Hand-over after the visit to the provincial farm-services agency. They are going to tender for a folding four-rotor crop-spraying drone, to replace knapsack crews at their village spray stations. Plan on 5,000 a year.

What they need:
- Carry 50 L of spray, 50 kg at most.
- Deliver at least 20 L/min in all. The operator must be able to go from coarse drops at full flow to a fine mist at low flow during a flight.
- Spray for 0.12 h on a charge, leaving full and landing empty, with a tenth of the charge left.
- The stations' chargers serve 48.1 V lithium packs. The rotors may draw 12 kW in fully loaded hover, or the field generators fall behind.
- Each rotor must reach 450 N of lift for gusts.
- With the rotors turning, stay inside a landing deck 3.3 m square.
- Folded without tools, fit a carrier bed of 1.5 x 1.2 m under a cover 0.75 m high.
- Two people lift it on board: 55 kg at most with battery, tank empty.
- Battery changed by hand. Filler opening of at least 140 mm, because they pour from buckets.
- The spray equipment comes off as one unit with hand tools, for washing and winter storage.
- Outdoor use in rain, dust and spray drift, sealed to IP65.

Price decides the tender once the minimums are met. The ceiling is 9,000 dollars with one charge's worth of battery, so our factory cost has to stay near 4,500.

We have our own assembly, machining, sheet metal, welding, moulding and electronics lines. Regular suppliers cover castings, forgings, extrusions, composites, rubber, blow and rotational moulding, powder metal, springs, plating and heat treatment.

# The design

**What the rotors must lift**

I allow 46 kg for the empty machine with its battery, so it takes off at 96 kg. Hover then asks 96 x 9.81 / 4 = 235 N of each rotor. The gust case is 450 N, or 1,800 / 942 = 1.9 times the weight.

Rotor diameter is squeezed from both sides. Hover power goes roughly with one over diameter. At 1,397 mm the ideal power is 7.5 kW, and at 62% overall efficiency that is 12 kW. A 1.2 m rotor would need 14 kW. Rotors of 1.6 m with the same gaps would sweep 3.34 m and overhang the 3.3 m deck. With 1,397 mm the motors stand about 1,520 x 1,460 mm apart and the swept discs cover 2.93 x 2.87 m.

**One battery or two**

A 13-cell, 20 Ah pack holds 962 Wh and weighs 6.7 kg. Alone it falls short: 0.10 h at 46 kg, and 0.116 h even if the machine weighs only 41 kg. Two would fly for about 0.18 h, but take-off mass rises to 102.7 kg and hover power to 12 x (102.7 / 96)^1.5 = 13.3 kW. That breaks the generator limit and adds the dearest bought part again. I take one pack of 24 Ah, which holds 1,154 Wh and weighs about 8.0 kg. It is 101 mm thick where 20 Ah needs 84, and fits the same well.

It stands in the middle of the frame, in a well moulded into the tank, so the machine balances with or without it. Its bottom clears the well's floor by 18 mm, and the well drains through the tank's belly. A clip with a 3 mm barb holds the pack, and a thumb frees it. Hover with the spray gear draws 12.5 kW / 48.1 V = 260 A. The peak is 680 A, through a socket rated at 700 A.

**Folding past the tank**

Arms that fold down are ruled out: the front rotor sits 588 mm beyond its fold, and the fold is only about 490 mm above the ground. So the arms swing sideways. The rear ones fold 380 mm from the frame's corner and the front ones at 295 mm, which lays them side by side, rear pair first. The blades fold inboard along the arms. The bundle is about 1.35 x 1.05 x 0.67 m.

At 450 N the front arm's fold sees 450 x 0.588 = 265 N m. If the 10 mm pin took all of it, its two bushes, 37 mm apart, would each carry 7.2 kN, or 65 MPa over 10 x 11 mm. Steel-backed bushes stand that. Only about 5 mm of metal surrounds each bush in the tongue, so the tongue is cast in 42CrMo4 and hardened. The outer arm's cast sleeve also wraps the inner tube above and below.

A lever closes the sleeve's open side, and a sprung hook catches 4 mm behind a step. Each rotor turns so that its drive reaction pushes its arm toward the flying position; the lever holds the arm when the motor brakes.

The hinges have no catch for folded arms, which could swing at the people who lift. So a 1.1 m strap on each side passes through the handle and round both arms, a loop of about 0.9 m. In flight it is wound on the rear arm's inner tube, 90 mm outside the rotor's reach.

**Arm tubes: aluminium against carbon**

The inner tube is an oval 32 x 50 x 2.5 mm. At the root socket's mouth it sees 450 x 0.841 = 378 N m, over 3,690 mm3, or 102 MPa. The outer tube, 40 x 2 mm, sees 225 N m at the sleeve's mouth, over 2,160 mm3, or 104 MPa. 6061-T6 yields at about 240 MPa. Fatigue at the lead holes and clamped ends has still to be worked out. Carbon tubes would save mass, but the mass limit is met without them and the price ceiling is not generous. Aluminium is sawn and cross-drilled.

**Drive and propeller**

A geared motor would be smaller, but adds gears that wear in dust. I use a direct outer-rotor motor rated at 16 N m and 30 N m peak. Hover asks about 12 N m and the 450 N gust 24 N m at 2,800 rpm. At 78 rpm/V the pack could turn it at 3,750 rpm unloaded, which leaves room for control. Two 6003 bearings carry the shaft, and lift passes through the upper one to a lip in the motor base.

The hub rocks 7 degrees each way, so uneven lift tilts it instead of bending the motor shaft. Each blade pulls an estimated 7.3 kN at 2,800 rpm. Its 10 mm bolt is in double shear: 7,300 / (2 x 78.5) = 46 MPa. The cored, fluted PPS root is the weaker part; its notches, weld lines and creep must be worked out before release.

We need 40,000 blades a year at a tender price, which settles moulding over carbon lay-up. PPS-GF40 keeps its stiffness when wet, where nylon softens and brings flutter closer. The thickness lies toward the leading edge for the same reason.

**Liquid from tank to crop**

Fixed nozzles tie drop size to flow. A spinning disc under each rear rotor sets it by speed. Throwing 11 L/min off a 66 mm disc at 3,000 rpm takes 0.183 kg/s x 314 rad/s x 0.033² = 0.063 N m. Mist at 16,000 rpm and 2 L/min takes about the same; the motor gives 0.065. That leaves 3% for air drag and friction, so it takes a stronger motor unless a bench run clears this one.

Two roller pumps feed the discs. Inside a pump only the tube touches the chemical, and a stopped roller pinches it shut, which saves a valve. At about 9 mL a turn and 1,250 rpm, each gives 11 L/min. The motor's 0.6 N m continuous and 1.5 N m peak have to be proved against the tube's squeeze.

The tank is rotationally moulded HDPE with 3 mm walls. Blow moulding is quicker, but thins in a deep well and needs a dearer tool. Two 30 x 3 mm straps under the tank run between the legs' rails and carry the load. One hanger a side, with two screws, keeps the tank in them; the rear strap crosses the rail where a second would sit. The filler neck has a 171 mm bore.

**Tools that 5,000 a year pay for**

Four corners make 20,000 of most arm pieces. Root sockets, motor mounts, bases, bells, controller cases and leg sockets are die-cast in A380, with draft and even walls, and machined only at fits, seats and holes. The hinge sleeves are gravity-cast in A356. Blade clamps are forged in 6061. Untreated, both would be far softer, so our heat-treatment supplier brings them to T6 before they are machined. Stalk brackets, boxes and pump housings are moulded in glass-filled nylon. Gaskets are die-cut, so they stay flat.

**Leads through a folding arm**

Supply and signal leads run inside the hollow beams and arm tubes, and a spray tube runs inside each rear arm. Three loose turns in the outer tube hold 105 mm of spare length; folding takes up to 77 mm. Phase leads run in the open from controller to motor. Supply and phase leads plug in, so a controller can be changed without soldering.

**Assembly and service**

Beams and root sockets are bolted first, then the nose with its busbars and boards. The outer arms arrive complete with motors and are pinned on; their leads are drawn in and the lugs crimped last. Tank, pumps and legs form one module on eight M6 bolts and four dowels. To remove it, undo those bolts, one cable plug and two delivery hoses. Latching clamps, which pliers close and open again, hold those hoses at the frame, since crimped ones would cost two new clamps at each removal.

**Check against the brief**

- 50 L and 50 kg: not shown yet. About 53 L to the brim is an estimate; to be measured, and the tank enlarged if it falls short.
- 20 L/min, coarse to mist: 22 L/min calculated; to be tested.
- 0.12 h: likely, but open. From 96 to 46 kg the rotors average 7.8 kW and the rest 0.5 kW: 0.9 x 1.154 / 8.3 = 0.125 h. The pieces add up to an estimated 42 kg, which would give 0.136 h. The first figure has only 4% to spare, on an estimated efficiency. A timed flight must confirm it, or mass must come off.
- 48.1 V: met. 12 kW: just reached at 46 kg, without margin; to be tested.
- 450 N a rotor: motor torque and arm tubes suffice for a single gust; thrust, the root sockets and the hinge castings to be tested.
- Deck: met, 2.93 m. Folded size: met, about 1.35 x 1.05 x 0.67 m, without tools.
- 55 kg: met at 46 kg.
- Battery by hand: met, 8.0 kg on its own handle. Filler: met, about 160 mm inside the strainer.
- Spray equipment off as one unit: partly missed. Tank, pumps and legs come off together with hand tools, but the discs and their hoses stay on the arms. Whether the discs may be washed and stored there is a question for the agency. If not, a joint in hose and lead that frees them with the tank has to be worked out; the model doesn't have one.
- IP65: missed as drawn. The motor bells have open slots and the battery socket has no seal; the windings must be potted and the bearings and socket sealed, then all tested.
- Cost: not costed. Parts, labour and tools must be added up against the 4,500 dollars before release. The single pack, aluminium arms and moulded blades serve it.

Weak spots remain. The 680 A peak is 28 times the pack's capacity, for seconds only. A rating of 25 times would fall short, so the pack and its protection board are specified for 30 times, or 720 A, and will cost more; this needs a bench run. Below 46.7 V that power takes over 700 A, and a part-used pack sags further, so the socket needs a higher rating; below 45.4 V so does the pack. The pack's fuse must pass those seconds, yet blow before the socket or leads overheat. Blade flutter is estimated at 3,300 rpm, not far above 2,800, and needs a spin test. The controllers cap the speed at 2,800 rpm, since an unloaded rotor could pass 3,300. The thrust test settles the exact cap, where 450 N is reached, and the spin test must go beyond it. Controller cooling needs a heat run. The hubs have no damper and pump-tube life is unknown. An open front lever passes the folded rear motor by about 1 mm. Tolerances can use that up, so the lever or the fold angle must change.

Next:

1. Run the pack at 680 A, weigh the machine and time its flight.
2. Spin the blades, measure their thrust and settle the speed cap.
3. Ask the agency about the discs.

All three hold up release, the last until the agency agrees or the discs come off too. So do the tests and changes named above.

design.py (build123d, millimetres) builds the pieces and their assembly, and ends with product, the parts list, where each made piece names the folder of its shop programs. Its other words: bodies: what moves as one, the first standing still; joins: how the copies of a body hold; joints: a tree, each at 0 in the pose drawn; stops: copies that meet at the end of a range; springs: their two ends; cables: drawn only; order: each copy with the way it comes from, and how far; show: about six seconds of the product at work; limbs: a latch, tab or flap that bends as part of its piece; carries: the load of its use; yearly: how many are made in a year; spec: the ratings, loads, sizes and flows of such a product; drives: what moves each axis; tools: tool points with their payload; balances: it walks, flies, swims or balances. Part 1 of 4:

FILE: design.py
"""Folding four-rotor crop-spraying drone with a 50 L tank. The tail is toward -y."""
import math
from collections import defaultdict
from contextlib import contextmanager
from functools import cache

from build123d import *


BOTH = (-1, 1)

# Centre frame. A root socket's origin is the corner where the beams' outer faces meet.
FRAME_X, FRAME_Y, FRAME_Z = 138, 108, 508
BEAM_W, BEAM_H, BEAM_WEB, BEAM_FLANGE, BEAM_SLEEVE = 20, 60, 2, 7, 7  # walls
BEAM_END, BEAM_SCREWS, BEAM_BOLT = 46, (55, 77), 75  # from the corner
ROOT_H, ROOT_MOUTH, ROOT_FLOOR, ROOT_BACK, ROOT_INSIDE = 34, 42, -14, -17, 27.2
ROOT_BOLT_X, ROOT_BOLT_SEAT, ROOT_HOSE_X, ROOT_HOSE_Y = 4, 27.8, -31, 8.3
HANDLE_H, HANDLE_W, HANDLE_FOOT, HANDLE_PLATE, HANDLE_SCREW = 62, 26, 44, 4, 20
ANTENNA_Y, ANTENNA_D, ANTENNA_H = 138, 34, 108
PACK_W, PACK_T, PACK_H, PACK_TOP = 156, 101, 268, 600
PACK_LUG, GUIDE_CELL, GUIDE_FIN, GUIDE_SCREW, GUIDE_SCREW_Z = 100, 64, 3.5, 21, 26.5
GUIDE_BACK, GUIDE_W, GUIDE_FLOOR = FRAME_X - BEAM_W, GUIDE_CELL + 2 * GUIDE_FIN, PACK_TOP - PACK_LUG - FRAME_Z
LUG_REACH, LUG_H, LUG_PLAY, CLIP_W, CLIP_SCREW, CLIP_BARB, CLIP_RANGE = 25, 26, 0.7, 13, 6.7, 3, 7  # the pack's lugs and its clip
PACK_PLAY, CONTACT_X, CONTACT, CONTACT_PITCH, SOCKET, SOCKET_FLANGE = 0.5, PACK_W / 2 + 13, (12, 3), 12, (18, 50), (21, 56)  # the contacts float by 1
CONTACT_YS = [(k - 1.5) * CONTACT_PITCH for k in range(4)]  # each pole has two blades, and each blade a lead
LEAD_Z, LEAD_PITCH, LEAD_ASIDE = 451, 9, 14  # the pack's leads between the tank and the nose
NOSE_FLOOR, NOSE_RIM, NOSE_X, NOSE_FRONT, NOSE_WALL = 478, 538, 80, 300, 2.5
NOSE_BOLT, NOSE_SCREW_Z, NOSE_WINDOW, NOSE_POST = 37, 26, (54, 45), 8
GASKET, FOAM, SEAL_T, SEAL_GRIP = 0.8, 2, 3, 0.5  # 1 of rubber and 3 of foam as squeezed; cable seals, and how tight they are
NOSE_LUGS = [(s * 85, y) for s in BOTH for y in (175, 270)]
BUSBAR, BUSBAR_Y, BUSBAR_SCREW, STUD_PITCH = (120, 16, 3), (165, 187), 53, 13
LEAD_X, LUG_T, LUG_NECK, LUG_BARREL, STUD_L, FUSE_TOP = 2 * STUD_PITCH, 2, 13.5, 11, 12, 26
GROMMET, COAX_GROMMET = (8, 11), (2, 5)  # bore, and the hole for it
# An arm's leads: diameter, height in the beams, and where those of a front and a rear arm leave the nose
ARM_LEADS = {"plus": (6, 6.6, {1: 12, -1: 21}), "minus": (6, 12.7, {1: 20, -1: 13}), "CAN": (4, 17.8, {1: 5, -1: 5})}
NOSE_BOARD, NOSE_BOARD_AT, NOSE_BOARD_HOLES = (70, 80), (38, 248), [(x, y) for x in (-30, 30) for y in (-35, 35)]
RADAR_Z, RADAR_SCREW, RADAR_LEAD, CAMERA_Z = 496, 45, 6, 526
LEAD_Y = [y + s * LUG_NECK for s, y in zip(BOTH, BUSBAR_Y)]
NOSE_GROMMETS, NOSE_VENT = [(s * LEAD_X, y) for s in BOTH for y in LEAD_Y], (0, NOSE_BOARD_AT[1])
COAX_GROMMETS, RADIO_GROMMETS = ([(0, NOSE_BOARD_AT[1] - s * away) for s in BOTH] for away in (14, 26))
DAMPER, INSERT = (8, 8), (4, 6)  # diameter and height; they carry the flight board
RADIO_SIZE, RADIO_AT, RADIO_SCREW = (60, 26, 12), (240, 521), 24  # inside the right wall
M12, M12_REACH, M12_FLANGE, M12_PLUG, MODULE_SOCKET = 12, 14, 6, 40, (-40, 526)  # the round connectors
BOARD_T, VOLTS = 1.6, 48.1
DISTRIBUTION_PLUGS = {"feed": (-20, -18), "module": (0, 0), "flight": (22, 16), "rear left": (-18, -34), "front left": (-6, -34), "rear right": (6, -34), "front right": (18, -34)}
FLIGHT_PLUGS = {"feed": (-20, 20), "radar": (-14, 34), "camera": (0, 34), "left antenna": (-20, -4), "right antenna": (-20, -24)}

# Arms, along x from the frame's corner; they fall toward their tips.
ARM, DROOP = 883, 3
FOLD_AT = {"rear": 380, "front": 295}
FOLD_RANGE, PARK_SKEW = {"rear": 148, "front": 118}, 14
FOLD_Y, FOLD_PIN, FORK_H = 30, 10, 32.5
INNER_W, INNER_H, INNER_R, INNER_WALL, INNER_END = 32, 50, 14, 2.5, -16
TUBE_D, TUBE_WALL, TUBE_START = 40, 2, 26
SLEEVE_TAIL, SLEEVE_MOUTH, TONGUE_DOWEL, SLEEVE_DOWEL, DOWEL = -58, 88, -40, 62, 5
SLEEVE_ROWS = [(SLEEVE_TAIL, 41, 59), (-36, 42, 63), (-12, 44, 66), (12, 48, 66.6), (35, 48, 55), (64, 48, 48.6), (SLEEVE_MOUTH, 47, 47.6)]
LEVER_X, LEVER_PIVOT, LEVER_W, LEVER_RANGE, LEVER_PIN, LEVER_BACK = -43, (22, 41), 24, 100, 4, 30.5
STEP_Z, HOOK_PIVOT, HOOK_W, HOOK_BITE, CATCH_RANGE = -36.5, (25.5, -34.5), 17, 4, 12  # the hook under the lever
HOOK_SPRING_Z, HOOK_SPRING_D, HOOK_SPRING_WIRE, HOOK_SPRING_L, HOOK_SPRING_FREE = -42, 4, 0.5, 10, 13.5
BUSH_FLANGE = 1
ARM_STRAP_X, ARM_STRAP_W, ARM_STRAP_T = 70, 25, 10  # as wound on a rear inner tube, clear of the rotors
SLACK_R, SLACK_PITCH, SLACK_TURNS = 12.6, 72, 3  # the leads' loose turns in the outer tube

# Rotor drive. Heights count from the arm's centre line.
MOUNT_X, MOUNT_Y, MOUNT_TOP, MOUNT_BOLT, MOUNT_SCREW, MOUNT_FLANGE = 35, 26, 40, 26, 11, 6
MOTOR_SCREWS = [(x, y) for x in (-14, 14) for y in (-32, 32)]  # M6 on a circle of 70
MOTOR_D, STATOR_D, STATOR_BORE, STATOR_Z, STATOR_H = 147, 136, 100, 64, 27
SLOTS, POLES = 36, 42
ROTOR_KV, ROTOR_RATED, ROTOR_PEAK = 78, 16, 30  # rpm/V, N m
ROTOR_KT = 60 / (math.tau * ROTOR_KV)
SHAFT_D, BEARING_D, BEARING_W, BEARING_Z = 17, 35, 10, (44, 78)  # 6003
SHAFT_HEAD, BELL_RIM, BELL_TOP = 22, 95, 102
YOKE_SCREWS = [(x, y) for x in (-9, 9) for y in (-32, 32)]
YOKE_L, YOKE_GAP, YOKE_CHEEK, YOKE_BASE, YOKE_W, YOKE_EYE, YOKE_STOP = 40, 19, 25, 5, 39, 12, 7.2
TEETER_Z, TEETER_PIN, TEETER_RANGE = 141, 8, 7
BLADE_Z, BLADE_PIN, BLADE_ROOT, JAW_GAP, JAW_H, JAW_ROOT, WAVE_GAP = 129, 44, 14, 16, 17, 22, 0.7
BLADE_RANGE, CONING = (-96, 96), 2
# Blade sections from the pivot: station, chord, thickness, pitch angle, sweep.
BLADE_ROWS = [(8, 31, 13, 0, 0), (28, 35, 12, 1, 0), (58, 50, 9, 12, -3), (100, 80, 6.5, 19, -9), (160, 94, 5.5, 16.5, -12), (250, 86, 5.6, 11.6, -10),
              (360, 71, 5.5, 8.5, -7), (470, 56, 4.8, 6.7, -4), (560, 44, 3.6, 5.7, -3), (620, 33, 2.8, 5.2, -4), (654.5, 14, 2, 5, -9)]
FOIL_NOSE, FOIL_SWELL = 0.45, 0.085  # the thickness, and with it the mass, lies forward; flutter would set in at about 3300 rpm
EYE_D, EYE_SLOTS, EYE_WEB = 38, (21.4, 28.8, 33), 2.8  # the root's eye, and the diameters between which it is cored, wider toward the shank
BLADE_NUT_SEAT, BLADE_THREAD = JAW_H - 2, 5  # the bolt's shoulder runs through both jaws
BLADE_SHOULDER = JAW_H + BLADE_NUT_SEAT - 0.2
COVER_SCREWS, COVER_L = [(s * 15, 28) for s in BOTH], 21

# Speed controller, about its own middle
ESC_X, ESC_L, ESC_W, ESC_SEAT, ESC_ROOF, ESC_WALL, ESC_SKIRT = -152, 98, 60, 26, 55, 3, -12
ESC_SCREWS, ESC_SCREW_Z, ESC_INLET, ESC_PEG = (-35, 22), 38, -21.6, 20
ESC_BOARD, ESC_BOARD_HOLES, ESC_LAMP = (86, 50), [(x, s * 20.5) for x in (-11, 38.5) for s in BOTH], -40
ESC_BACK, PAD_SIZE, PAD_X, PAD_FREE, PAD_GAP = 52, (40, 46), 13.5, 1.25, 1  # the board's back squeezes the thermal pad by a fifth
ESC_FEEDS, PHASE_X, PHASE_EXITS, PHASE_Z = [(-19, s * 4.6) for s in BOTH], 37.4, (10.5, 0, -10.5), 33.5  # bullet sockets
ESC_PLUGS, BULLET_HOLE = {"CAN": (-21, 13.5), "disc": (-21.6, -16)}, 5.6
LINK_BOARD, LINK_X, LINK_POSTS, LINK_GAP = (48, 49), 9, [(29, s * 20) for s in BOTH], 5  # the capacitor board
ESC_LEADS = {"plus": ESC_FEEDS[1], "minus": ESC_FEEDS[0], "CAN": (ESC_INLET - 5, -3), "disc": (ESC_INLET - 5, 3)}  # where they rise from the tube
STRAP_X, STRAP_SCREW_Z, HOOD_Y, CLAMP_X, CLAMP_SCREW, CLAMP_GAP = 59, 35, 23, -38, 25, 0.4
COLLAR_X, COLLAR_L = -202, 58

# Atomiser stalk, measured down from its bolt
STALK_AT, STALK_LEAN, STALK_D, STALK_L, STALK_TOP, STALK_PIN = (12, 0, -62), 11, 33, 135, 18, 124
DISC_LEAD_X, DISC_MOTOR_L = 5.5, 66
HOSE_D, HOSE_BORE, BARB_D, HOSE_Y, HOSE_Z, ELBOW, ELBOW_NUT = 16, 10, 10.4, 32, -10, 18, 13.5
UNION_D, UNION_PITCH, UNION_L = 10, 1, 7  # the stalk hose screws into the feed pipe
ATOMISER_JOINT, ATOMISER_FLOOR, ATOMISER_SCREW, ATOMISER_MOTOR, ATOMISER_PCD = 243, 290, 17, 22, 14
ATOMISER_R, STEADY_AT = 17.5, 280  # two screws steady the motor's can
INLET_LEAN, INLET_TOP, INLET_SEAT, DISC_AT, DISC_D, DISC_RIBS = 10, 226, 42, 305, 66, 24

# Legs, measured down from the root socket
LEG_X, SPLAY, LEG_D, LEG_WALL, LEG_TOP, LEG_END = 8, 27.5, 28, 2.5, 16, 490
LEG_SOCKET_L, LEG_BOLT, LEG_FLANGE, LEG_SCREWS, FITTING_D = 88, 66, 6.8, [(-2, s * 36) for s in BOTH], 35
LEG_RIBS, LEG_DOWEL = [(-3.8, 43), (-12, 29.5)], (13, 24)  # place and reach of the ribs beside the bolts
PRESS_NUT_HOLE, PRESS_NUT_SHANK, PRESS_NUT_H = 8, 2.5, 5  # a steel nut under the flange
TEE_AT, TEE_BOLT, TEE_GAP, RAIL_D, RAIL_WALL, RAIL_END, RAIL_SCREW = 232, 16, 0.6, 22, 2, 22, 38
FOOT_R, FOOT_L, FOOT_SCREW = 17.5, 100, 91
LEG_L = (FRAME_Z - ROOT_H - FOOT_R) / math.cos(math.radians(SPLAY))
RAIL_OUT = (LEG_X + TEE_AT * math.sin(math.radians(SPLAY))) / math.sqrt(2)
RAIL_X, RAIL_Y, RAIL_Z = FRAME_X + RAIL_OUT, FRAME_Y + RAIL_OUT, FRAME_Z - ROOT_H - TEE_AT * math.cos(math.radians(SPLAY))
TEE_ANGLE = math.degrees(math.acos(math.sin(math.radians(SPLAY)) / math.sqrt(2)))
HANGER_Y, HANGER_Z, HANGER_X = 27, (310, 334), 205.3

# Tank: each lobe is a corner radius and the centres of its corners on the right side.
TANK_WALL, TANK_EDGE, TANK_PARTING, WELL_FLOOR = 3, 6, 400, 314
BELLY, CHIN = (74, 138, 26), (80, 163, 28)  # the lower corners that lie in the cradle: x, z and radius
CRADLE, CRADLE_W, CRADLE_T, CRADLE_END = {"rear": (-25, BELLY), "front": (125, CHIN)}, 30, 3, 12
WELL_L, DRAIN_Y, DRAIN_D, DRAIN_DRAFT = 185, 30, 32, 2.5  # the battery well lets air round the pack, and drains through the belly
LEDGE_Y, LEDGE_Z, LEDGE_W = -392, 450, 78
HOSE_WAY, HOSE_WAY_TURN, HOSE_WAY_R = (122, -106, 468), 27, 40  # a groove in each shoulder leads the hose under the frame
TAIL_PLAN, TAIL_CENTRE = [(20, -374), (58, -367), (90, -353), (110, -334), (118, -305), (118, -235)], -335
TAIL_TOP, TAIL_TAPER, TAIL_KEEL, TAIL_SLOPE = 452, 0.0016, (-170, 208), 0.775
TAIL_WAIST = [(84, -185, TAIL_TOP), (84, -60, 408), (87, -150, 400), (87, -58, 400), (80, *TAIL_KEEL), (80, -64, 208)]
BELLY_CORNERS, CHIN_CORNERS = [(BELLY[0], y, BELLY[1]) for y in (-42, 42)], [(CHIN[0], y, CHIN[1]) for y in (64, 145)]
TANK_LOBES = [
    (CHIN[2], [(84, 60, 417), (84, 150, 417), (128, 250, 417), (128, 335, 417), (60, 367, 417), (85, 59, 400), (129, 250, 400), (129, 336, 400), (60, 368, 400),
          (120, 255, 270), (120, 325, 270), (58, 365, 280), (80, 215, 170), *CHIN_CORNERS]),  # front lobe
    (22, [(207, -46, 400), (207, 46, 400), (82, -124, 400), (82, 126, 400), (186, -44, 418), (186, 44, 418), (80, -116, 418), (80, 118, 418),
          (205, -45, 386), (205, 45, 386), (160, -42, 338), (160, 42, 338)]),
    (BELLY[2], [(179, -38, 400), (179, 38, 400), (78, -116, 400), (78, 118, 400), (74, -112, 305), (74, 114, 305), (62, -88, 196), (62, 88, 196), (48, -70, 156), (48, 70, 156),
          (177, -36, 305), (177, 36, 305), (128, -40, 196), (128, 40, 196), (30, -72, BELLY[1]), *BELLY_CORNERS]),
    (12, [(18, -172, 200), (88, -131, 200), (15, -146, 168), (79, -109, 168), (88, -60, 200)]),
    (16, [(15, -147, 230), (79, -110, 230), (15, -145, 140), (78, -108.6, 140), (8, -120, 122), (70, 90, 230), (66, 85, 144)])]
NECK_Y, NECK_D, NECK_BORE, NECK_H, NECK_TOP, NECK_PITCH = -278, 180, 171, 26, 506, 3  # thread
NECK_THREAD, NECK_LUGS = 20, 8
FILLER_D = NECK_BORE - 8  # leaves a ledge for the strainer
CAP_D, CAP_SKIRT, CAP_ROOF, VENT_D, VENT_TOP = 188, 15, 1.7, 48, 19
OUTLET_Y, OUTLET_D, OUTLET_Z, OUTLET_BORE, OUTLET_DROP = -120, 38, 86, 24, 27
PROBE_AT, PROBE_L = (0, 140, 445), 300  # reads down to the last litre
BOX_AT, BOX_SIZE, BOX_EAR, BOX_LUG = (0, 396.8, 360), (104, 76, 50), 58, 42  # driver box on the front wall, with 40 over its board for plugs
SPRAY_BOARD, SPRAY_BOARD_HOLES = (92, 64), [(x, y) for x in (-41, 41) for y in (-27, 27)]
SENSOR_GLAND, GLAND_Z, BOX_ENTRIES = (4, 9), 37, {"left pump": -14, "right pump": 14, "radar": -34, "module": -14, "probe": 12}
SPRAY_PLUGS = {"left pump": (-27, 24), "right pump": (27, 24), "radar": (-14, -25), "module": (14, -25), "probe": (28, -25)}
CLIP_AT, CLIP_TILT, CLIP_REACH = (132.4, -272, 324.8), 10.7, 21
BOSS_D, BOSS_L, BOSS_THREAD, NUT_FLANGE = 13, 14, 11, 1.5  # blind, so that no screw reaches the liquid

# Pumps. A pump's z runs out of the bracket's wing.
BRACKET_Y, BRACKET_T, BRACKET_MIDDLE, BRACKET_BEND, BRACKET_R = -163.2, 3, 19, 30, 4
PUMP_Z, PUMP_ALONG, PUMP_ROLL, PUMP_EAR, PUMP_PCD = 144, 35, 33, (66, 13), 44
PUMP_FACE, PUMP_FLOOR, PUMP_RIM, PUMP_TRACK, PUMP_PORTS = 42, 45, 78, 28, -30.5
PUMP_TUBE, PUMP_TUBE_Z, PUMP_TUBE_END = 13, (PUMP_FLOOR + PUMP_RIM) / 2, PUMP_PORTS - 7
ROLLER_D, ROLLER_L, ROLLER_PIN, PUMP_SHAFT = 14, 23.6, 4, 8  # the pinched tube is 22.6 wide
CHEEK_D, CHEEK_T, CARRIER_L = 46, 4, 32  # the tube is wound in between a cheek and the track
PUMP_GAP = 0.8 * (PUMP_TUBE - HOSE_BORE)  # the tube's two walls are squeezed by a fifth
ROLLER_AT, PUMP_BEND = PUMP_TRACK - PUMP_GAP - ROLLER_D / 2, PUMP_TRACK - PUMP_TUBE / 2
PUMP_LUGS, PUMP_SCREWS = [(0, 33.5), (-33.5, -16), (33.5, -16)], [(0, 14), (0, -14)]

PILOT = {2.9: 2.3, 3.9: 3.1}  # holes for thread-forming screws
INSIDE_R, ROOT_R, SHUT_OFF = 1.5, 1, 5  # a moulding's corners between walls and at bosses; the angle at which tool steel shuts on steel
WAYS = {"+X": Vector(1, 0, 0), "-X": Vector(-1, 0, 0), "+Y": Vector(0, 1, 0), "-Y": Vector(0, -1, 0), "+Z": Vector(0, 0, 1), "-Z": Vector(0, 0, -1)}
SKETCH_PLANES = {"X": Plane.YZ, "Y": Plane.XZ, "Z": Plane.XY}
HERE = Location()
FEATURES = []  # the feature tree, from which tools and programs are laid out


# Sketches

def rect(w, h, r=0.0, at=(0, 0), turn=0):
    with BuildSketch() as s, Locations(at):
        RectangleRounded(w, h, r, rotation=turn) if r else Rectangle(w, h, rotation=turn)
    return s.sketch


def discs(d, *places):
    with BuildSketch() as s, Locations(*(places or [(0, 0)])):
        Circle(d / 2)
    return s.sketch


def outline(*corners):
    """A polygon; a corner's third number is its radius."""
    anticlockwise = sum(a[0] * b[1] - a[1] * b[0] for a, b in zip(corners, corners[1:] + corners[:1])) > 0
    with BuildSketch() as s:
        with BuildLine():
            Polyline(*[c[:2] for c in corners[::1 if anticlockwise else -1]], close=True)
        make_face()
        for x, y, r in (c for c in corners if len(c) > 2):
            fillet(s.vertices().sort_by_distance((x, y, 0))[0], r)
    return s.sketch


def symmetric(*half):
    """An outline from its right half."""
    return outline(*half, *[(-c[0], *c[1:]) for c in reversed(half) if c[0]])


def polar(r, count, start=0):
    return [(r * math.cos(a), r * math.sin(a)) for a in (math.radians(start + 360 * k / count) for k in range(count))]


def lean(depth, draft):
    return depth * math.tan(math.radians(draft))


# Features. A way is "+Z" or "-X"; without a sign it runs to both sides of its level.

def prism(way, level, sketch, depth, draft=0.0, edge=0.0):
    plane, solids = SKETCH_PLANES[way[-1]], []
    for face in sketch.faces():
        with BuildPart(mode=Mode.PRIVATE) as p:
            extrude(face if face.normal_at().Z > 0 else -face, depth, taper=draft)
            if edge:
                fillet(p.edges().group_by(Axis.Z)[-1], edge)
            if len(way) == 1:
                mirror(about=Plane.XY)
            elif WAYS[way] != plane.z_dir:
                mirror(about=Plane.XY, mode=Mode.REPLACE)
        solids.append(Pos(WAYS["+" + way[-1]] * level) * plane.location * p.solid())
    return solids[0] if len(solids) == 1 else Compound(solids)


def spun(*corners):
    """A body of revolution about z from its (radius, z) corners."""
    with BuildPart(mode=Mode.PRIVATE) as p:
        revolve(Plane.XZ * outline(*corners), Axis.Z)
    return p.solid()


def lofted(axis, rows, ruled=False):
    """A loft through (level, sketch) rows."""
    with BuildPart(mode=Mode.PRIVATE) as p:
        loft([Pos(WAYS["+" + axis] * level) * (SKETCH_PLANES[axis] * sketch) for level, sketch in rows], ruled=ruled)
    return p.solid()


def common(first, second):
    return (first & second).solid()


def blended(first, second, radius=INSIDE_R):
    """Two bodies as one, with a fillet where they meet."""
    with BuildPart(mode=Mode.PRIVATE) as p:
        add(first)
        add(second)
        fillet(p.edges(Select.NEW), radius)
    return p.solid()


def eased(solid, way, radius=INSIDE_R):
    """A core whose edges are rounded, but for those of its mouth, which faces that way."""
    mouth = solid.faces().sort_by(Axis((0, 0, 0), WAYS[way]))[-1].edges()

    def sharp(edge):
        normals = [face.normal_at(edge @ 0.5) for face in solid.faces() if edge in face.edges()]
        return normals[0].get_angle(normals[-1]) > 10
    return solid.fillet(radius, [edge for edge in solid.edges() if edge not in mouth and sharp(edge)])


def grow(solid):
    FEATURES.append({"kind": "pad", "solid": solid})
    add(solid)


def core(solid, way):
    """A hollow that the tool forms, and leaves along that way."""
    FEATURES.append({"kind": "core", "solid": solid, "way": WAYS[way] if isinstance(way, str) else way})
    add(solid, mode=Mode.SUBTRACT)


def pad(way, level, sketch, depth, draft=0.0, edge=0.0, at=HERE):
    grow(at * prism(way, level, sketch, depth, draft, edge))


def turned_by(at, way):
    return (at * Pos(WAYS[way] if isinstance(way, str) else way)).position - at.position


def pocket(way, level, sketch, depth, draft=0.0, edge=0.0, at=HERE):
    """A hollow with its mouth at that level, open toward that way."""
    core(at * prism("+-"[way[0] == "+"] + way[1], level, sketch, depth, draft, edge), turned_by(at, way))


def milled(way, level, centre, w, h, r, depth, at=HERE):
    """A milled pocket with round corners, or a bore."""
    plane = Plane(at * Pos(WAYS["+" + way[1]] * level) * SKETCH_PLANES[way[1]].location * Pos(*centre))
    FEATURES.append({"kind": "pocket", "at": plane.origin, "way": turned_by(at, way), "across": plane.x_dir, "w": w, "h": h, "r": r, "depth": depth})
    extrude(plane * (discs(w) if w == h == 2 * r else rect(w, h, r)), depth, dir=-turned_by(at, way), mode=Mode.SUBTRACT)


def bored(way, level, centre, d, depth):
    milled(way, level, centre, d, d, d / 2, depth)


def drilled(way, level, places, d, depth, tap=0.0, ream=False, lead=0.0, at=HERE, pointed=False):
    """Holes from the side that faces that way; tap is the thread's depth, lead a chamfer at the mouth; a pointed one shows the drill's cone."""
    for place in places:
        mouth = (at * Pos(WAYS["+" + way[1]] * level) * SKETCH_PLANES[way[1]].location * Pos(*place)).position
        FEATURES.append({"kind": "hole", "at": mouth, "way": turned_by(at, way), "d": d, "depth": depth, "tap": tap, "ream": ream, "lead": lead})
        rim = [(d / 2, -lead), (d / 2 + lead, 0)] if lead else [(d / 2, 0)]
        add(Plane(mouth, z_dir=turned_by(at, way)) * spun((0, 0), (0, -depth - 0.3 * d * pointed), (d / 2, -depth), *rim), mode=Mode.SUBTRACT)


def mirrored(piece, plane):
    FEATURES.append({"kind": "mirror", "plane": plane})
    with BuildPart() as p:
        mirror(piece, about=plane)
    return p.part


def flat_piece(sketch, thickness, *windows):
    with BuildPart() as p:
        extrude(sketch, thickness, dir=(0, 0, 1))
        for window in windows:
            extrude(window, thickness, dir=(0, 0, 1), mode=Mode.SUBTRACT)
    return p.part


def round_piece(*corners):
    with BuildPart() as p:
        grow(spun(*corners))
    return p.part


# Centre frame

def beam_section():
    return rect(BEAM_W, BEAM_H, 1) - rect(BEAM_W - 2 * BEAM_WEB, BEAM_H - 2 * BEAM_FLANGE, 2)


def beam(corner, inner="+Y", more_bolts=()):
    """A sleeve goes in from the inner face for each cross bolt to draw on."""
    bolts = [(s * x, 0) for x in (corner - BEAM_BOLT, *more_bolts) for s in BOTH]
    extrude(Plane.YZ * beam_section(), corner - BEAM_END, both=True)
    for side, way in zip(BOTH, ("-Z", "+Z")):
        drilled(way, side * BEAM_H / 2, [(s * (corner - at), 0) for s in BOTH for at in BEAM_SCREWS], 6, 14, tap=10)
    drilled(inner, WAYS[inner].Y * BEAM_W / 2, bolts, BEAM_SLEEVE, BEAM_WEB + 2)
    drilled(inner, WAYS[inner].Y * (BEAM_WEB - BEAM_W / 2), bolts, 5.5, BEAM_WEB + 2)


def make_rear_beam():
    with BuildPart() as p:
        beam(FRAME_X)
    return p.part


def make_side_beam():
    with BuildPart() as p:
        beam(FRAME_Y)
        drilled("+Y", BEAM_W / 2, [(s * GUIDE_SCREW, GUIDE_SCREW_Z) for s in BOTH], 4, 11, tap=8)
    return p.part


def make_front_beam():
    with BuildPart() as p:
        beam(FRAME_X, "-Y", [NOSE_BOLT])
        milled("+Y", BEAM_W / 2, (0, 0), *NOSE_WINDOW, 5, 5)  # the harness enters here
        drilled("+Y", BEAM_W / 2, [(s * NOSE_BOLT, NOSE_SCREW_Z) for s in BOTH], 4, 12, tap=9)
    return p.part


def make_root_socket():
    """Wraps a corner of the frame; the arm leaves along x."""
    plan = [(ROOT_MOUTH, 22, 4), (30, 38, 6), (13, 56, 6), (-58, 64, 2), (-75, 47, 2), (-40, 12, 4)]
    with BuildPart() as p:
        pad("Z", 0, outline(*plan, *[(x, -y, r) for x, y, r in reversed(plan)]), ROOT_H, 1, 1.2)
        pocket("-X", -80, rect(46, 56, 2), 80 + ROOT_BACK, 1)
        for s in BOTH:
            core(lofted("X", [(-80, rect(26, 57, 2, (s * 32, 0))), (14, rect(22.5, 54, 2, (s * 32, 0))), (30, rect(8, 53, 2, (s * 25.2, 0)))], True), "-X")
            for z in BOTH:
                core(lofted("X", [(-80, rect(20, 17, 2, (s * 51, z * 20.7))), (12, rect(11, 13.6, 2, (s * 46.5, z * 20.7)))], True), "-X")
                spandrel = outline((s * 23.5, z * 7.7, 1), (s * 23.5, z * 24.8, 1), (s * 13.8, z * 24.8, 1.2))
                pocket("-X", ROOT_BACK - 1, spandrel, 48, 1)
                pocket("+X", ROOT_MOUTH + 1, spandrel, 10.5, 3)
            groove = prism("Z", 0, outline((-64, s * 69.7), (-44, s * 49.7), (50, s * 47), (50, s * 72)), 12)
            core(common(groove, prism("-X", 49, rect(200, 20), 120, 1)), "+X")
            pocket("+Z", ROOT_H, outline((-34, s * 50, 2), (-22, s * 29, 2), (10, s * 29, 2), (6, s * 46, 2)), 2, 10)
            core(common(prism("+X", -80, rect(19.6, 31, 2, (s * 51, 0)), 45, 1), prism("Z", 0, outline((-90, s * 38), (-39.4, s * 38), (-90, s * 88.6)), 20)), "-X")
            pocket("+X", ROOT_MOUTH + 1, rect(8, 48, 2, (s * 24.5, 0)), 10.5, 3)
        for s, way in zip(BOTH, ("-Z", "+Z")):
            pocket(way, s * ROOT_H, Sketch([rect(20, 10, 2, (x, y * 14)) for x in (0, 28) for y in BOTH]), 7, 3)
            pocket(way, s * ROOT_H, rect(27, 19, 2, (24.5, 0)) + rect(15, 19, 2, (-10.5, 0)), 4.4, 3)
            pocket(way, s * ROOT_H, discs(3, *polar(HANDLE_SCREW, 4, 45)) + discs(4.4, (ROOT_BOLT_X, 0)), 8, 2)
        pocket("+X", ROOT_MOUTH + 1, rect(INNER_W - 1, INNER_H - 4, INNER_R, (0, -0.8)), ROOT_MOUTH + 1 - ROOT_FLOOR - 2, 1.3)
        pocket("-X", ROOT_BACK - 1, rect(INNER_W - 3.6, INNER_H - 7, 11.5), 8, 3)
        milled("+X", ROOT_MOUTH + 3, (0, 0), INNER_W + 0.2, INNER_H + 0.2, INNER_R + 0.1, ROOT_MOUTH + 3 - ROOT_FLOOR, at=Rot(0, DROOP, 0))
        for s, way in zip(BOTH, ("+Y", "-Y")):
            along_beam = Rot(0, 0, -45 * s)
            milled(way, -s * (BEAM_W + 1), (-BEAM_END - 22, 0), 58, BEAM_H + 0.1, 6.5, BEAM_W + 1, at=along_beam)
            milled(way, 0, (-BEAM_END - 50, 0), 20, 44, 6.5, 8, at=along_beam)
            drilled(way, 0, [(-BEAM_BOLT, 0)], 5.5, 7, at=along_beam)
            for z, face in zip(BOTH, ("-Z", "+Z")):
                drilled(face, z * ROOT_H, [(-at, -s * BEAM_W / 2) for at in BEAM_SCREWS], 6.6, 8, at=along_beam)
        bored("+Z", ROOT_H, (ROOT_BOLT_X, 0), 11, ROOT_H - ROOT_BOLT_SEAT)
        drilled("+Z", ROOT_BOLT_SEAT, [(ROOT_BOLT_X, 0)], 6.6, 7)
        drilled("+Z", ROOT_H, polar(HANDLE_SCREW, 4, 45), 4, 10, tap=8)
        drilled("-Z", -ROOT_H, [(ROOT_BOLT_X, 0)], 6, 14, tap=12)
        drilled("-Z", -ROOT_H, LEG_SCREWS, 6.6, 10)
        drilled("-Z", -ROOT_H, [LEG_DOWEL], DOWEL + 0.2, 9, lead=0.5)
        drilled("+Z", ROOT_H - 2, LEG_SCREWS, 11, 8)  # the driver reaches the module's bolts here
        drilled("-Z", -ROOT_H, [(ROOT_HOSE_X, s * ROOT_HOSE_Y) for s in BOTH], 12, 10)
    return p.part


def make_handle():
    arch = [(FRAME_Y + 12, -2), (FRAME_Y - 32, HANDLE_H, 30)]
    with BuildPart() as p:
        bow = common(prism("X", 0, symmetric(*arch), 20), prism("+Z", 0, rect(HANDLE_W, 300), 70, 1))
        grow(bow)
        rooted = blended(bow, prism("+Z", 0, rect(100, 300), HANDLE_PLATE))
        for s in BOTH:
            grow(common(rooted, prism("+Z", 0, rect(HANDLE_FOOT, HANDLE_FOOT, 5, (0, s * FRAME_Y), 45), 2 * HANDLE_PLATE, 2)))
        pad("+Z", 0, discs(ANTENNA_D + 3, (0, ANTENNA_Y)), HANDLE_PLATE, 2)
        pad("+Z", HANDLE_PLATE, discs(ANTENNA_D - 4.2, (0, ANTENNA_Y)), 14, 0.5)
        pocket("-Z", 0, discs(ANTENNA_D - 10, (0, ANTENNA_Y)), HANDLE_PLATE + 11, 1, INSIDE_R)
        pocket("-Z", HANDLE_PLATE + 10, discs(8, (0, ANTENNA_Y)), 5)
        pocket("-Z", 0, rect(4, 14, 0, (0, ANTENNA_Y + 14)), 2.6, 2)
        channel = common(prism("X", 0, symmetric((FRAME_Y + 8, -2), (FRAME_Y - 33.7, HANDLE_H - 3.3, 26.7)), 20), prism("+Z", -1, rect(HANDLE_W - 6, 300), 70, 1))
        core(eased(channel, "-Z"), "-Z")
        core(prism("X", 0, symmetric((FRAME_Y - 29, -1), (FRAME_Y - 30, 24, 10), (FRAME_Y - 43, HANDLE_H - 18, 15)), 15), "-Z")
        pocket("+Z", HANDLE_PLATE, discs(4.5, *[(x * HANDLE_SCREW, y * FRAME_Y) for x in BOTH for y in BOTH]), HANDLE_PLATE + 1)
    return p.part


def make_antenna_post():
    with BuildPart() as p:
        pad("+Z", 0, discs(ANTENNA_D), ANTENNA_H, 0.5, 3)
        pocket("-Z", 0, discs(ANTENNA_D - 4), ANTENNA_H - 2, 0.5, 1)
    return p.part


def battery_guide():
    """Its back lies on a side beam at x = 0; its fins locate the pack, whose lug stands on its floor"""
    low, reach = GUIDE_FLOOR - 3, GUIDE_BACK - PACK_W / 2 - PACK_PLAY
    pad("-X", 0, rect(GUIDE_W, ROOT_H - low, 1, (0, (ROOT_H + low) / 2)), reach, 0.6)
    pocket("+X", 0, discs(4.3, *[(s * GUIDE_SCREW, GUIDE_SCREW_Z) for s in BOTH]), 4)
    pocket("+X", 0, discs(12, *[(s * (FRAME_Y - BEAM_BOLT), 0) for s in BOTH]), 8, SHUT_OFF)  # room for the frame's nuts
    core(prism("Y", 0, outline((-reach - 1, ROOT_H - 12), (3 - reach, ROOT_H + 1), (-reach - 1, ROOT_H + 1)), GUIDE_W / 2 + 1), "+Z")  # lead-in
    pocket("+Z", ROOT_H + 1, rect(40, GUIDE_CELL, 2.5, (-23, 0)), ROOT_H + 1 - GUIDE_FLOOR, 0.5, INSIDE_R)


def make_right_battery_guide():
    """Its floor carries the socket and the clip"""
    lug, socket = PACK_W / 2 + LUG_REACH - GUIDE_BACK, CONTACT_X - GUIDE_BACK
    with BuildPart() as p:
        battery_guide()
        pocket("+Z", GUIDE_FLOOR, rect(*[size + 0.2 for size in SOCKET_FLANGE], 3, (socket, 0)), 1.2)
        pocket("+Z", GUIDE_FLOOR, rect(*SOCKET, 2, (socket, 0)) + rect(8, CLIP_W + 0.4, 0.5, (lug - 0.2, 0)) + discs(3.2, (lug + CLIP_SCREW, 0)), 4)
    return p.part


def make_left_battery_guide():
    """Its closed floor stops the blades of a pack that is put in backward"""
    with BuildPart() as p:
        battery_guide()
    return mirrored(p.part, Plane.YZ)


def make_battery_clip():
    """Hangs under a guide's floor and snaps over the pack's lug, whose lower corner is its origin; a thumb frees it"""
    side = outline((0.3, -9.6, 1), (11.3, -9.6, 1), (11.3, -3, 1.2), (3.3, -3), (3.3, 64, 1), (0.3, 64, 1), (0.3, LUG_H + 12),
                   (-CLIP_BARB, LUG_H + 1.4), (-CLIP_BARB, LUG_H + 0.4), (0.3, LUG_H + 0.4))
    with BuildPart() as p:
        pad("Y", 0, side, CLIP_W / 2, 0.5)
        for s, way in zip(BOTH, ("-Y", "+Y")):
            pocket(way, s * CLIP_W / 2, rect(6.4, 2.4, 1, (6, -6.3)), 3.4, 1)
            pocket(way, s * CLIP_W / 2, discs(2.7, (3.1, -6.3)), CLIP_W / 2, 1)
        pocket("-Z", -9.6, discs(PILOT[2.9], (CLIP_SCREW, 0)), 7)
    return p.part


def nose_plan(inset=0.0):
    return symmetric((46 - 0.4 * inset, FRAME_Y + inset, 9 - inset), (NOSE_X - inset, 142 + 0.4 * inset, 16 - inset), (NOSE_X - inset, NOSE_FRONT - inset, 12 - inset))


def posts(level, places, height):
    pad("+Z", level - 0.5, discs(6.4, *places), height + 0.5, 0.5)
    pocket("+Z", level + height, discs(PILOT[2.9], *places), height + 0.5, 0.6)


def make_nose_tray():
    """Holds the busbars and boards ahead of the pack."""
    depth, floor = NOSE_RIM - NOSE_FLOOR, NOSE_FLOOR + NOSE_WALL
    with BuildPart() as p:
        pad("-Z", NOSE_RIM, nose_plan(), depth, 0.5, 3)
        pad("-Z", NOSE_RIM, discs(13, *NOSE_LUGS), 3, 1)
        pad("-Z", NOSE_RIM, discs(6.4, *NOSE_LUGS), 9, 1)
        pocket("+Z", NOSE_RIM, nose_plan(NOSE_WALL), depth - NOSE_WALL, 0.5, 1)
        pad("+Z", NOSE_RIM, discs(6.4, *NOSE_LUGS), FOAM, 1)  # the cover stops on these
        pocket("+Z", NOSE_RIM + FOAM, discs(PILOT[2.9], *NOSE_LUGS), 12, 0.6)
        distribution, flight = ([(s * NOSE_BOARD_AT[0] + x, NOSE_BOARD_AT[1] + y) for x, y in NOSE_BOARD_HOLES] for s in BOTH)
        posts(floor, distribution, NOSE_POST)
        pad("+Z", floor - 0.5, discs(DAMPER[0], *flight), NOSE_POST + 0.5, 0.5)
        pocket("+Z", floor + NOSE_POST, discs(INSERT[0], *flight), NOSE_POST)
        posts(floor, [(s * BUSBAR_SCREW, y) for s in BOTH for y in BUSBAR_Y], NOSE_POST)
        pocket("+Z", floor, discs(GROMMET[1], *NOSE_GROMMETS) + discs(SENSOR_GLAND[1], NOSE_VENT) + discs(COAX_GROMMET[1], *COAX_GROMMETS, *RADIO_GROMMETS), 3)
        pocket("-Y", FRAME_Y - 1, rect(*NOSE_WINDOW, 5, (0, FRAME_Z)) + discs(5.5, *[(s * NOSE_BOLT, FRAME_Z) for s in BOTH]), 5)
        pocket("-Y", FRAME_Y - 1, discs(4.3, *[(s * NOSE_BOLT, FRAME_Z + NOSE_SCREW_Z) for s in BOTH]), 5)
        pocket("+X", NOSE_X + 1, discs(3.4, *[(RADIO_AT[0] + s * RADIO_SCREW, RADIO_AT[1]) for s in BOTH]), 5)
        pocket("+Y", NOSE_FRONT + 1, discs(4.5, *[(s * RADAR_SCREW, RADAR_Z) for s in BOTH]) + discs(SENSOR_GLAND[1], (0, RADAR_Z + RADAR_LEAD)) + discs(12, (0, CAMERA_Z)) + discs(M12 + 0.2, MODULE_SOCKET), 5)
    return p.part


def make_nose_gasket():
    return flat_piece(nose_plan(), SEAL_T, nose_plan(4))


def cable_seal(sketch, *cables):
    """A rubber wall that grips (diameter, place) cables, and stretches over their plugs"""
    return flat_piece(sketch, SEAL_T, *[discs(d - SEAL_GRIP, place) for d, place in cables])


def make_harness_seal():
    return cable_seal(rect(NOSE_WINDOW[0] + 7, NOSE_WINDOW[1] + 7, 6), *[(d, (s * x, end * high)) for d, high, ways in ARM_LEADS.values() for end, x in ways.items() for s in BOTH])


def make_nose_cover():
    def crown(wall):
        rows = [(2.9, 148, 150, 20), (10, 140, 138, 34), (16, 112, 108, 40), (19, 66, 64, 28)]
        return lofted("Z", [(z - wall * (1.3 if z < 3 else 1), rect(w - 2 * wall, h - 2 * wall, r - wall, (0, 217))) for z, w, h, r in rows])
    with BuildPart() as p:
        grow(blended(prism("+Z", 0, nose_plan(), 3, 2), crown(0)))
        pad("+Z", 0, discs(13, *NOSE_LUGS), 3, 2)
        core(crown(NOSE_WALL), "-Z")
        pocket("+Z", 3, discs(3.4, *NOSE_LUGS), 4)
    return p.part


def make_busbar():
    return flat_piece(rect(*BUSBAR[:2], 2), BUSBAR[2], discs(3.4, *[(s * BUSBAR_SCREW, 0) for s in BOTH]), discs(5, *[(k * STUD_PITCH, 0) for k in range(-3, 4)]))


def board(size, holes, *windows):
    return flat_piece(rect(*size, 2), BOARD_T, discs(3.2, *holes), *windows)


def make_distribution_board():
    return board(NOSE_BOARD, NOSE_BOARD_HOLES)


def make_flight_board():
    return board(NOSE_BOARD, NOSE_BOARD_HOLES)



def inner_section():
    return rect(INNER_W, INNER_H, INNER_R) - rect(INNER_W - 2 * INNER_WALL, INNER_H - 2 * INNER_WALL, INNER_R - INNER_WALL)


def inner_tube(fold):
    with BuildPart() as p:
        extrude(Plane.YZ.offset(ROOT_FLOOR) * inner_section(), fold + INNER_END - ROOT_FLOOR)
        drilled("+Z", INNER_H / 2, [(ROOT_BOLT_X, 0)], 6.2, INNER_H + 4, at=Rot(0, -DROOP, 0))
        drilled("+Y", INNER_W / 2, [(fold + TONGUE_DOWEL, 0)], DOWEL, INNER_W + 3)
    return p.part


def make_rear_inner_tube():
    return inner_tube(FOLD_AT["rear"])


def make_front_inner_tube():
    return inner_tube(FOLD_AT["front"])


def outer_tube(fold):
    """Its origin lies on the rotor's axis."""
    with BuildPart() as p:
        extrude(Plane.YZ.offset(MOUNT_X) * (discs(TUBE_D) - discs(TUBE_D - 2 * TUBE_WALL)), fold + TUBE_START - ARM - MOUNT_X)
        drilled("+Y", TUBE_D / 2, [(s * MOUNT_BOLT, 0) for s in BOTH], 5.2, TUBE_D + 3)
        drilled("+Y", TUBE_D / 2, [(fold + SLEEVE_DOWEL - ARM, 0)], DOWEL, TUBE_D + 3)
        drilled("+Z", TUBE_D / 2, [(ESC_X + ESC_INLET, 0)], 18, 12)
        drilled("+Z", TUBE_D / 2, [(ESC_X + ESC_PEG, 0)], DOWEL, 5)
    return p.part


def make_rear_outer_tube():
    return outer_tube(FOLD_AT["rear"])


def make_front_outer_tube():
    return outer_tube(FOLD_AT["front"])


def make_hinge_tongue():
    """Plugs the inner tube and carries the fold pin beside it; the leads pass through"""
    def oval(w, h, r):
        return outline((w / 2, 0), (w / 2 - 0.6, h / 2, r), (0.6 - w / 2, h / 2, r), (-w / 2, 0), (0.6 - w / 2, -h / 2, r), (w / 2 - 0.6, -h / 2, r))
    plug_w, plug_h, half = INNER_W - 2 * INNER_WALL - 0.35, INNER_H - 2 * INNER_WALL - 0.35, INNER_H / 2 - BUSH_FLANGE
    with BuildPart() as p:
        grow(common(prism("X", 0, oval(plug_w, plug_h, INNER_R - INNER_WALL), 70), prism("Z", 0, rect(44, 60, 0, (INNER_END - 20, 0)), 30, 1)))
        grow(common(prism("X", 0, oval(INNER_W - 0.4, INNER_H - 0.4, INNER_R), 70), prism("Z", 0, rect(6, 60, 0, (INNER_END + 3, 0)), 30, 1)))
        pad("Z", 0, discs(22, (0, FOLD_Y)), half, 1.2)
        pad("Z", 0, outline((INNER_END + 0.3, 9, 1), (-8, 9, 1), (2, 22, 1), (-7, 29, 1), (INNER_END + 0.3, 17, 1)), half - 1, 1.2)
        pocket("-X", INNER_END - 42, rect(plug_w - 5, plug_h - 5, 9), 56, 1.3)
        for side, way in zip(BOTH, ("-Z", "+Z")):
            pocket(way, side * half, discs(11, (0, FOLD_Y)) + discs(5.6, (-7.4, 18.6)), half - 1.5, 2)
        drilled("+Z", half, [(0, FOLD_Y)], FOLD_PIN + 2, 2 * half + 6, ream=True, lead=0.5)
        drilled("-Y", -plug_w / 2, [(TONGUE_DOWEL, 0)], DOWEL, plug_w + 3, ream=True)
    return p.part

@cache
def make_right_hinge_sleeve():
    """Socket for the outer tube, fork for the pin, and an open tail that wraps the inner tube."""
    pivot_y, pivot_z = LEVER_PIVOT
    fork = outline((SLEEVE_TAIL + 2, -1), (SLEEVE_TAIL + 3, 20, 2), (-22, 20, 6), (-12, 42, 10), (13, 42, 10), (21, 31, 8), (31, 22, 6), (40, -1))
    flank = Rot(0, 0, -90) * symmetric((31.8, SLEEVE_TAIL - 2), (31.8, -29, 20), (34, -16, 20), (34, 27, 10), (20, 44))
    with BuildPart() as p:
        grow(lofted("X", [(x, rect(w, h, w / 2 - 0.5)) for x, w, h in SLEEVE_ROWS]))
        grow(common(prism("Z", 0, fork, 40), prism("+Y", 0, flank, 50, 1.5)))
        ear = outline((-1, 28), (-1, pivot_z + 7), (pivot_y + 5.5, pivot_z + 5.5, 5.4), (pivot_y + 5.5, pivot_z - 4, 4), (19, 30))
        grow(common(prism("X", LEVER_X, ear, 20), prism("+Y", 0, rect(17.4, 200, 0, (LEVER_X, 0)), 40, 1.2)))
        relief = outline((-2, 31.9), (2, 32.3), (pivot_y - 4, pivot_z + 4), (pivot_y + 1, pivot_z + 9), (-2, pivot_z + 9 + lean(pivot_y + 3, SHUT_OFF)))  # behind the ear
        core(common(prism("X", LEVER_X, relief, 20), prism("+Y", -2, rect(22, 200, 0, (LEVER_X, 0)), 30, SHUT_OFF)), "-Y")
        pad("+Y", 0, rect(LEVER_W, 8, 1, (LEVER_X, STEP_Z + 4)), 12, 1.5)  # the hook catches behind this step
        pad("-Y", 19, rect(18, 18, 2, (-4, 5)), 5, 5)  # the plate for its label
        channel = outline((50, 25.2), (-INNER_W / 2 - 0.1, 24.4, INNER_R - 1.5), (-INNER_W / 2 - 0.1, -24.4, INNER_R - 1.5), (50, -25.2))
        core(common(prism("X", 0, channel, 80), prism("-Y", 49, rect(92, 80, 0, (-24, 0)), 70, 1.3)), "+Y")
        pocket("+Y", 30, rect(9.6, 24, 0, (LEVER_X, 43)), 30, 3)
        pocket("-X", SLEEVE_TAIL - 4, rect(50, 66), 4)
        pocket("+X", SLEEVE_MOUTH + 4, rect(54, 54), 4)
        pocket("+X", SLEEVE_MOUTH, discs(TUBE_D - 0.6), SLEEVE_MOUTH - TUBE_START - 0.5, 0.8)
        pocket("+X", TUBE_START + 1, discs(TUBE_D - 3.2), 8, 2)
        milled("+Y", 42, (-25, 0), 92, INNER_H + 0.2, 8.5, 50)
        bored("+X", SLEEVE_MOUTH, (0, 0), TUBE_D + 0.2, SLEEVE_MOUTH - TUBE_START)
        for side, way in zip(BOTH, ("-Z", "+Z")):
            bored(way, side * 34, (0, FOLD_Y), 20, 34 - FORK_H)
        drilled("+Z", FORK_H, [(0, FOLD_Y)], FOLD_PIN, 2 * FORK_H + 2, ream=True, lead=0.5)
        drilled("+Y", 24.5, [(SLEEVE_DOWEL, 0)], DOWEL, 49.5, ream=True)
        drilled("-X", LEVER_X - 9, [LEVER_PIVOT], LEVER_PIN, 20, ream=True)
    return p.part


def make_left_hinge_sleeve():
    return mirrored(make_right_hinge_sleeve(), Plane.XZ)


def make_latch_lever():
    """Shuts the sleeve's tail, and carries the hook between its flanks."""
    stop = INNER_W / 2 + 0.3  # its flanks stop the tube when the pad gives
    side = outline((13.5, 33.5, 6), (13.5, 49.5, 8), (32, 49.5, 9), (35, 5, 80), (LEVER_BACK + 3, -20), (LEVER_BACK + 3, -45, 5), (40.5, -48, 1), (40.5, -52, 1), (29, -48, 6), (20.3, -38, 4),
                   (20.3, -22, 2), (stop, -12, 4), (stop, 14, 4), (20.3, 23, 4), (20.3, 32.5, 0.8))
    hollow = outline((0, 56), (25.3, 56), (25.3, 47.1), (29, 46.9, 3), (32, 5, 77), (LEVER_BACK, -20), (LEVER_BACK, -56), (0, -56))
    with BuildPart() as p:
        pad("X", 0, side, LEVER_W / 2, 1.5)
        core(common(prism("X", 0, hollow, 20), prism("+Y", 13, rect(HOOK_W + 2, 200), 25, 2.5)), "-Y")
        pad("-Y", LEVER_BACK + 0.5, discs(2.8, (0, HOOK_SPRING_Z)), 1.5, 5)  # seats the spring
        pocket("+Y", 37, rect(6, 30, 2.9, (0, -2)), 7, 4)
        drilled("+X", LEVER_W / 2, [LEVER_PIVOT], LEVER_PIN + 0.1, LEVER_W + 1)
        drilled("+X", LEVER_W / 2, [HOOK_PIVOT], LEVER_PIN, LEVER_W + 1, ream=True)
    return p.part


def make_latch_hook():
    """Lies flat, in the lever's side view. The step's pull runs through its pivot; only a finger behind its trigger frees it"""
    (y, z), under, tip = HOOK_PIVOT, STEP_Z - 0.3, STEP_Z + HOOK_BITE
    heel = LEVER_BACK - lean(z + 45.5, CATCH_RANGE)  # meets the lever's back when the barb is clear
    side = outline((-0.1, under, 0.3), (-0.1, tip, 0.3), (-1.5, tip, 1), (-7, -38, 1.5), (-4, -41.5, 2), (10, -41.5, 8), (17, -46, 3), (22, -46, 1), (21, -53, 1.2), (24, -53, 1.2), (heel, -46, 1),
                   (y + 4.4, z, 4), (LEVER_BACK, -28, 4), (LEVER_BACK, -23, 1), (27, -23, 1), (y - 4.6, z + 3, 4), (y - 4.6, under, 1))
    with BuildPart() as p:
        extrude(side - discs(LEVER_PIN + 0.1, HOOK_PIVOT), HOOK_W, dir=(0, 0, 1))
        drilled("+X", LEVER_BACK, [(HOOK_SPRING_Z, HOOK_W / 2)], HOOK_SPRING_D + 0.5, HOOK_SPRING_L - 0.15, pointed=True)
    return p.part


def make_hook_spring():
    return flat_piece(discs(HOOK_SPRING_D), HOOK_SPRING_L, discs(HOOK_SPRING_D - 2 * HOOK_SPRING_WIRE))


def make_latch_pad():
    with BuildPart() as p:
        pad("-Z", 16, rect(17, 16, 2), 16, 2)
        pocket("+Z", 16, discs(7), 11, 2)
    return p.part


# Rotor drive

def make_motor_mount():
    """A split clamp that two cross bolts draw onto the tube."""
    flange = MOUNT_TOP - MOUNT_FLANGE
    section = symmetric((0, -26), (13, -25.5, 3), (MOUNT_Y, -10, 3), (MOUNT_Y, flange - 1, 1), (39, flange - 0.6, 1), (39, MOUNT_TOP))
    with BuildPart() as p:
        grow(common(prism("X", 0, section, MOUNT_X), prism("Z", 0, symmetric((20, -40), (40, -22), (40, 22), (20, 40)), 50)))
        pocket("+Z", MOUNT_TOP + 4, rect(76, 84), 4)
        pad("+Z", MOUNT_TOP, discs(BEARING_D - 0.1), 2, 2)
        pocket("+Z", MOUNT_TOP + 2, discs(29.4), 19, 3, 2)
        for s, x_way, y_way in zip(BOTH, ("-X", "+X"), ("-Y", "+Y")):
            pocket(x_way, s * (MOUNT_X + 4), rect(60, 68, 0, (0, 5)), 4)
            core(Rot(0, 90 * s, 0) * spun((0, 0), (TUBE_D / 2 - 1, 0), (TUBE_D / 2 - 0.3, MOUNT_X), (0, MOUNT_X)), x_way)
            pocket(x_way, s * MOUNT_X, rect(23.6, 13.4, 2, (0, 30.2)), 17.6, 2.5)
            pocket(y_way, s * MOUNT_Y, rect(64, 15.8, 2, (0, 23.9)), 7.4, 3.5)
            pocket(y_way, s * (MOUNT_Y - 7), rect(61, 4.6, 1.5, (0, 20.2)) + [rect(16, 10.6, 2, (x * 16.5, 25.8)) for x in BOTH], 4.6, 3.5)
            pocket(y_way, s * MOUNT_Y, rect(62, 16, 2, (0, 15)), 3, 3.5)
        bored("+X", MOUNT_X, (0, 0), TUBE_D + 0.1, 2 * MOUNT_X + 1)
        milled("-Z", -26, (0, 0), 80, 4.6, 2.2, 6.6)
        for s, way in zip(BOTH, ("-Y", "+Y")):
            milled("-Z", flange - 2, (0, s * (MOUNT_Y + 10.2)), 90, 20, 8.5, 2)
            drilled(way, s * MOUNT_Y, [(x * MOUNT_SCREW, 0) for x in BOTH], 4, 10, tap=8)
        drilled("+Y", MOUNT_Y, [(s * MOUNT_BOLT, 0) for s in BOTH], 5.5, 2 * MOUNT_Y + 2)
        drilled("+Z", MOUNT_TOP, MOTOR_SCREWS, 6.6, MOUNT_FLANGE + 3)
        drilled("+X", MOUNT_X, COVER_SCREWS, 3, 9, tap=7)
    return p.part


BASE_TOP = BEARING_Z[1] + BEARING_W + 2
BASE_FOOT, BASE_LIP, BASE_RIM = 84, 30, 105
BASE_TIGHT, BASE_SLIDING = BEARING_D - 0.03, BEARING_D + 0.02  # the upper bearing is pressed in, the lower one slides


def make_motor_base():
    """A ribbed bowl: bearing tube in the middle, stator seat at the rim. Its inside is"""
    seat, bore, tight = STATOR_BORE / 2, BASE_SLIDING / 2, BASE_TIGHT / 2
    with BuildPart() as p:
        grow(spun((0, MOUNT_TOP - 0.5), (42.4, MOUNT_TOP - 0.5), (42.8, 49), (52.8, 60), (53, STATOR_Z + 0.5), (seat + 0.9, STATOR_Z + 0.5), (seat + 0.4, BASE_TOP), (0, BASE_TOP)))
        core(spun((21, BASE_TOP + 1), (22.4, 45, 1.5), (38.4, 45, 1.5), (38.8, 50), (46.2, 59), (47.2, BASE_TOP + 1)), "+Z")
        for turn in range(0, 360, 60):
            pad("+Z", 44, rect(19, 3.8, 0, (30, 0)), 12, 2, at=Rot(0, 0, turn + 30))
        pad("+Z", 44, discs(13, *MOTOR_SCREWS), 8, 2)
        pocket("-Z", MOUNT_TOP - 0.5, discs(BEARING_D - 0.6), BASE_TOP - 2 - MOUNT_TOP, 1.3)
        pocket("+Z", BASE_TOP, discs(BASE_LIP), 4, 3)
        pocket("-Z", MOUNT_TOP - 0.5, discs(4.4, *MOTOR_SCREWS), 10.5, 2)
        add(spun((0, 38), (46, 38), (46, 48), (BASE_FOOT / 2, 48), (BASE_FOOT / 2, MOUNT_TOP), (bore + 0.5, MOUNT_TOP), (bore, MOUNT_TOP + 0.5),
                 (bore, BEARING_Z[1] - 2), (tight, BEARING_Z[1]), (tight, BASE_TOP - 2), (0, BASE_TOP - 2)), mode=Mode.SUBTRACT)
        add(spun((seat, STATOR_Z), (BASE_RIM / 2, STATOR_Z), (BASE_RIM / 2, STATOR_Z - 6), (56, STATOR_Z - 6), (56, BASE_TOP), (seat - 0.5, BASE_TOP), (seat, BASE_TOP - 0.5)), mode=Mode.SUBTRACT)
        drilled("-Z", MOUNT_TOP, MOTOR_SCREWS, 6, 17, tap=14.5)
    return p.part


BELL_SPIGOT, BELL_HUB = MOTOR_D - 4.1, BEARING_Z[1] + BEARING_W


def make_motor_bell():
    rim, spigot = MOTOR_D / 2, BELL_SPIGOT / 2
    with BuildPart() as p:
        grow(spun((0, BELL_RIM - 3), (spigot + 0.4, BELL_RIM - 3), (spigot + 0.6, BELL_RIM - 0.4), (rim, BELL_RIM - 0.4), (rim - 0.2, 98, 1), (62, 99), (42, BELL_TOP), (0, BELL_TOP)))
        core(spun((0, BELL_RIM - 4), (69, BELL_RIM - 4), (68.6, 95.4, 1), (62, 96), (42, 98.5), (0, 98.5)), "-Z")
        grow(spun((0, BELL_HUB), (11, BELL_HUB), (13.5, 96), (17, 99), (0, 99)))
        pad("-Z", 99, discs(11, *YOKE_SCREWS), 6, 3)
        pocket("-Z", BELL_HUB, discs(SHAFT_D - 0.7), BELL_TOP - BELL_HUB + 1, 2)
        vents = [Rot(0, 0, group + 9 * k) * outline((45, -2, 0.8), (60, 0, 0.8), (59.6, 5.6, 0.8), (45, 2, 0.8)) for group in range(0, 360, 60) for k in range(-2, 3)]
        pocket("+Z", BELL_TOP, Sketch(vents), 8, 3)
        add(spun((spigot, 90), (76, 90), (76, BELL_RIM), (spigot, BELL_RIM)), mode=Mode.SUBTRACT)
        add(spun((0, BELL_HUB), (SHAFT_D / 2 + 0.4, BELL_HUB), (SHAFT_D / 2, BELL_HUB + 0.4), (SHAFT_D / 2, 104), (0, 104)), mode=Mode.SUBTRACT)
        drilled("+Z", BELL_TOP, YOKE_SCREWS, 5, 13.5, tap=11)
    return p.part


SHAFT_END, JOURNAL, SHAFT_PRESS = BEARING_Z[0] + 0.3, SHAFT_D, SHAFT_D + 0.05


def make_motor_shaft():
    with BuildPart() as p:
        grow(spun((0, SHAFT_END), (JOURNAL / 2 - 0.5, SHAFT_END), (JOURNAL / 2, SHAFT_END + 0.5), (JOURNAL / 2, BELL_HUB), (SHAFT_PRESS / 2, BELL_HUB + 1),
                  (SHAFT_PRESS / 2, BELL_TOP), (SHAFT_HEAD / 2 - 0.03, BELL_TOP), (SHAFT_HEAD / 2 - 0.03, BELL_TOP + 4), (0, BELL_TOP + 4)))
        drilled("-Z", SHAFT_END, [(0, 0)], 8, 18, tap=15)
    return p.part


SPACER_L = BEARING_Z[1] - BEARING_Z[0] - BEARING_W
# Outside, bore, length. The outer one is shorter, so that the wave spring loads the balls.
SPACERS = {"outer": (BEARING_D - 0.2, 31, SPACER_L - 0.2), "inner": (21.5, SHAFT_D + 0.3, SPACER_L)}


def spacer(outside, bore, length):
    return flat_piece(discs(outside), length, discs(bore))


def make_outer_spacer():
    return spacer(*SPACERS["outer"])


def make_inner_spacer():
    return spacer(*SPACERS["inner"])


YOKE_PIN = TEETER_Z - BELL_TOP


def yoke_section():
    top = YOKE_PIN + YOKE_EYE + 1
    return symmetric((YOKE_W, 0, 0.5), (YOKE_W, YOKE_BASE, 1), (YOKE_CHEEK, YOKE_BASE, 1), (YOKE_CHEEK, top, 0.5), (YOKE_GAP, top, 0.5), (YOKE_GAP, YOKE_STOP, 0.8))


def yoke_gable():
    return symmetric((YOKE_L / 2 + 6, -1), (YOKE_L / 2 + 6, 31), (0, YOKE_PIN + 17, YOKE_EYE + 1))
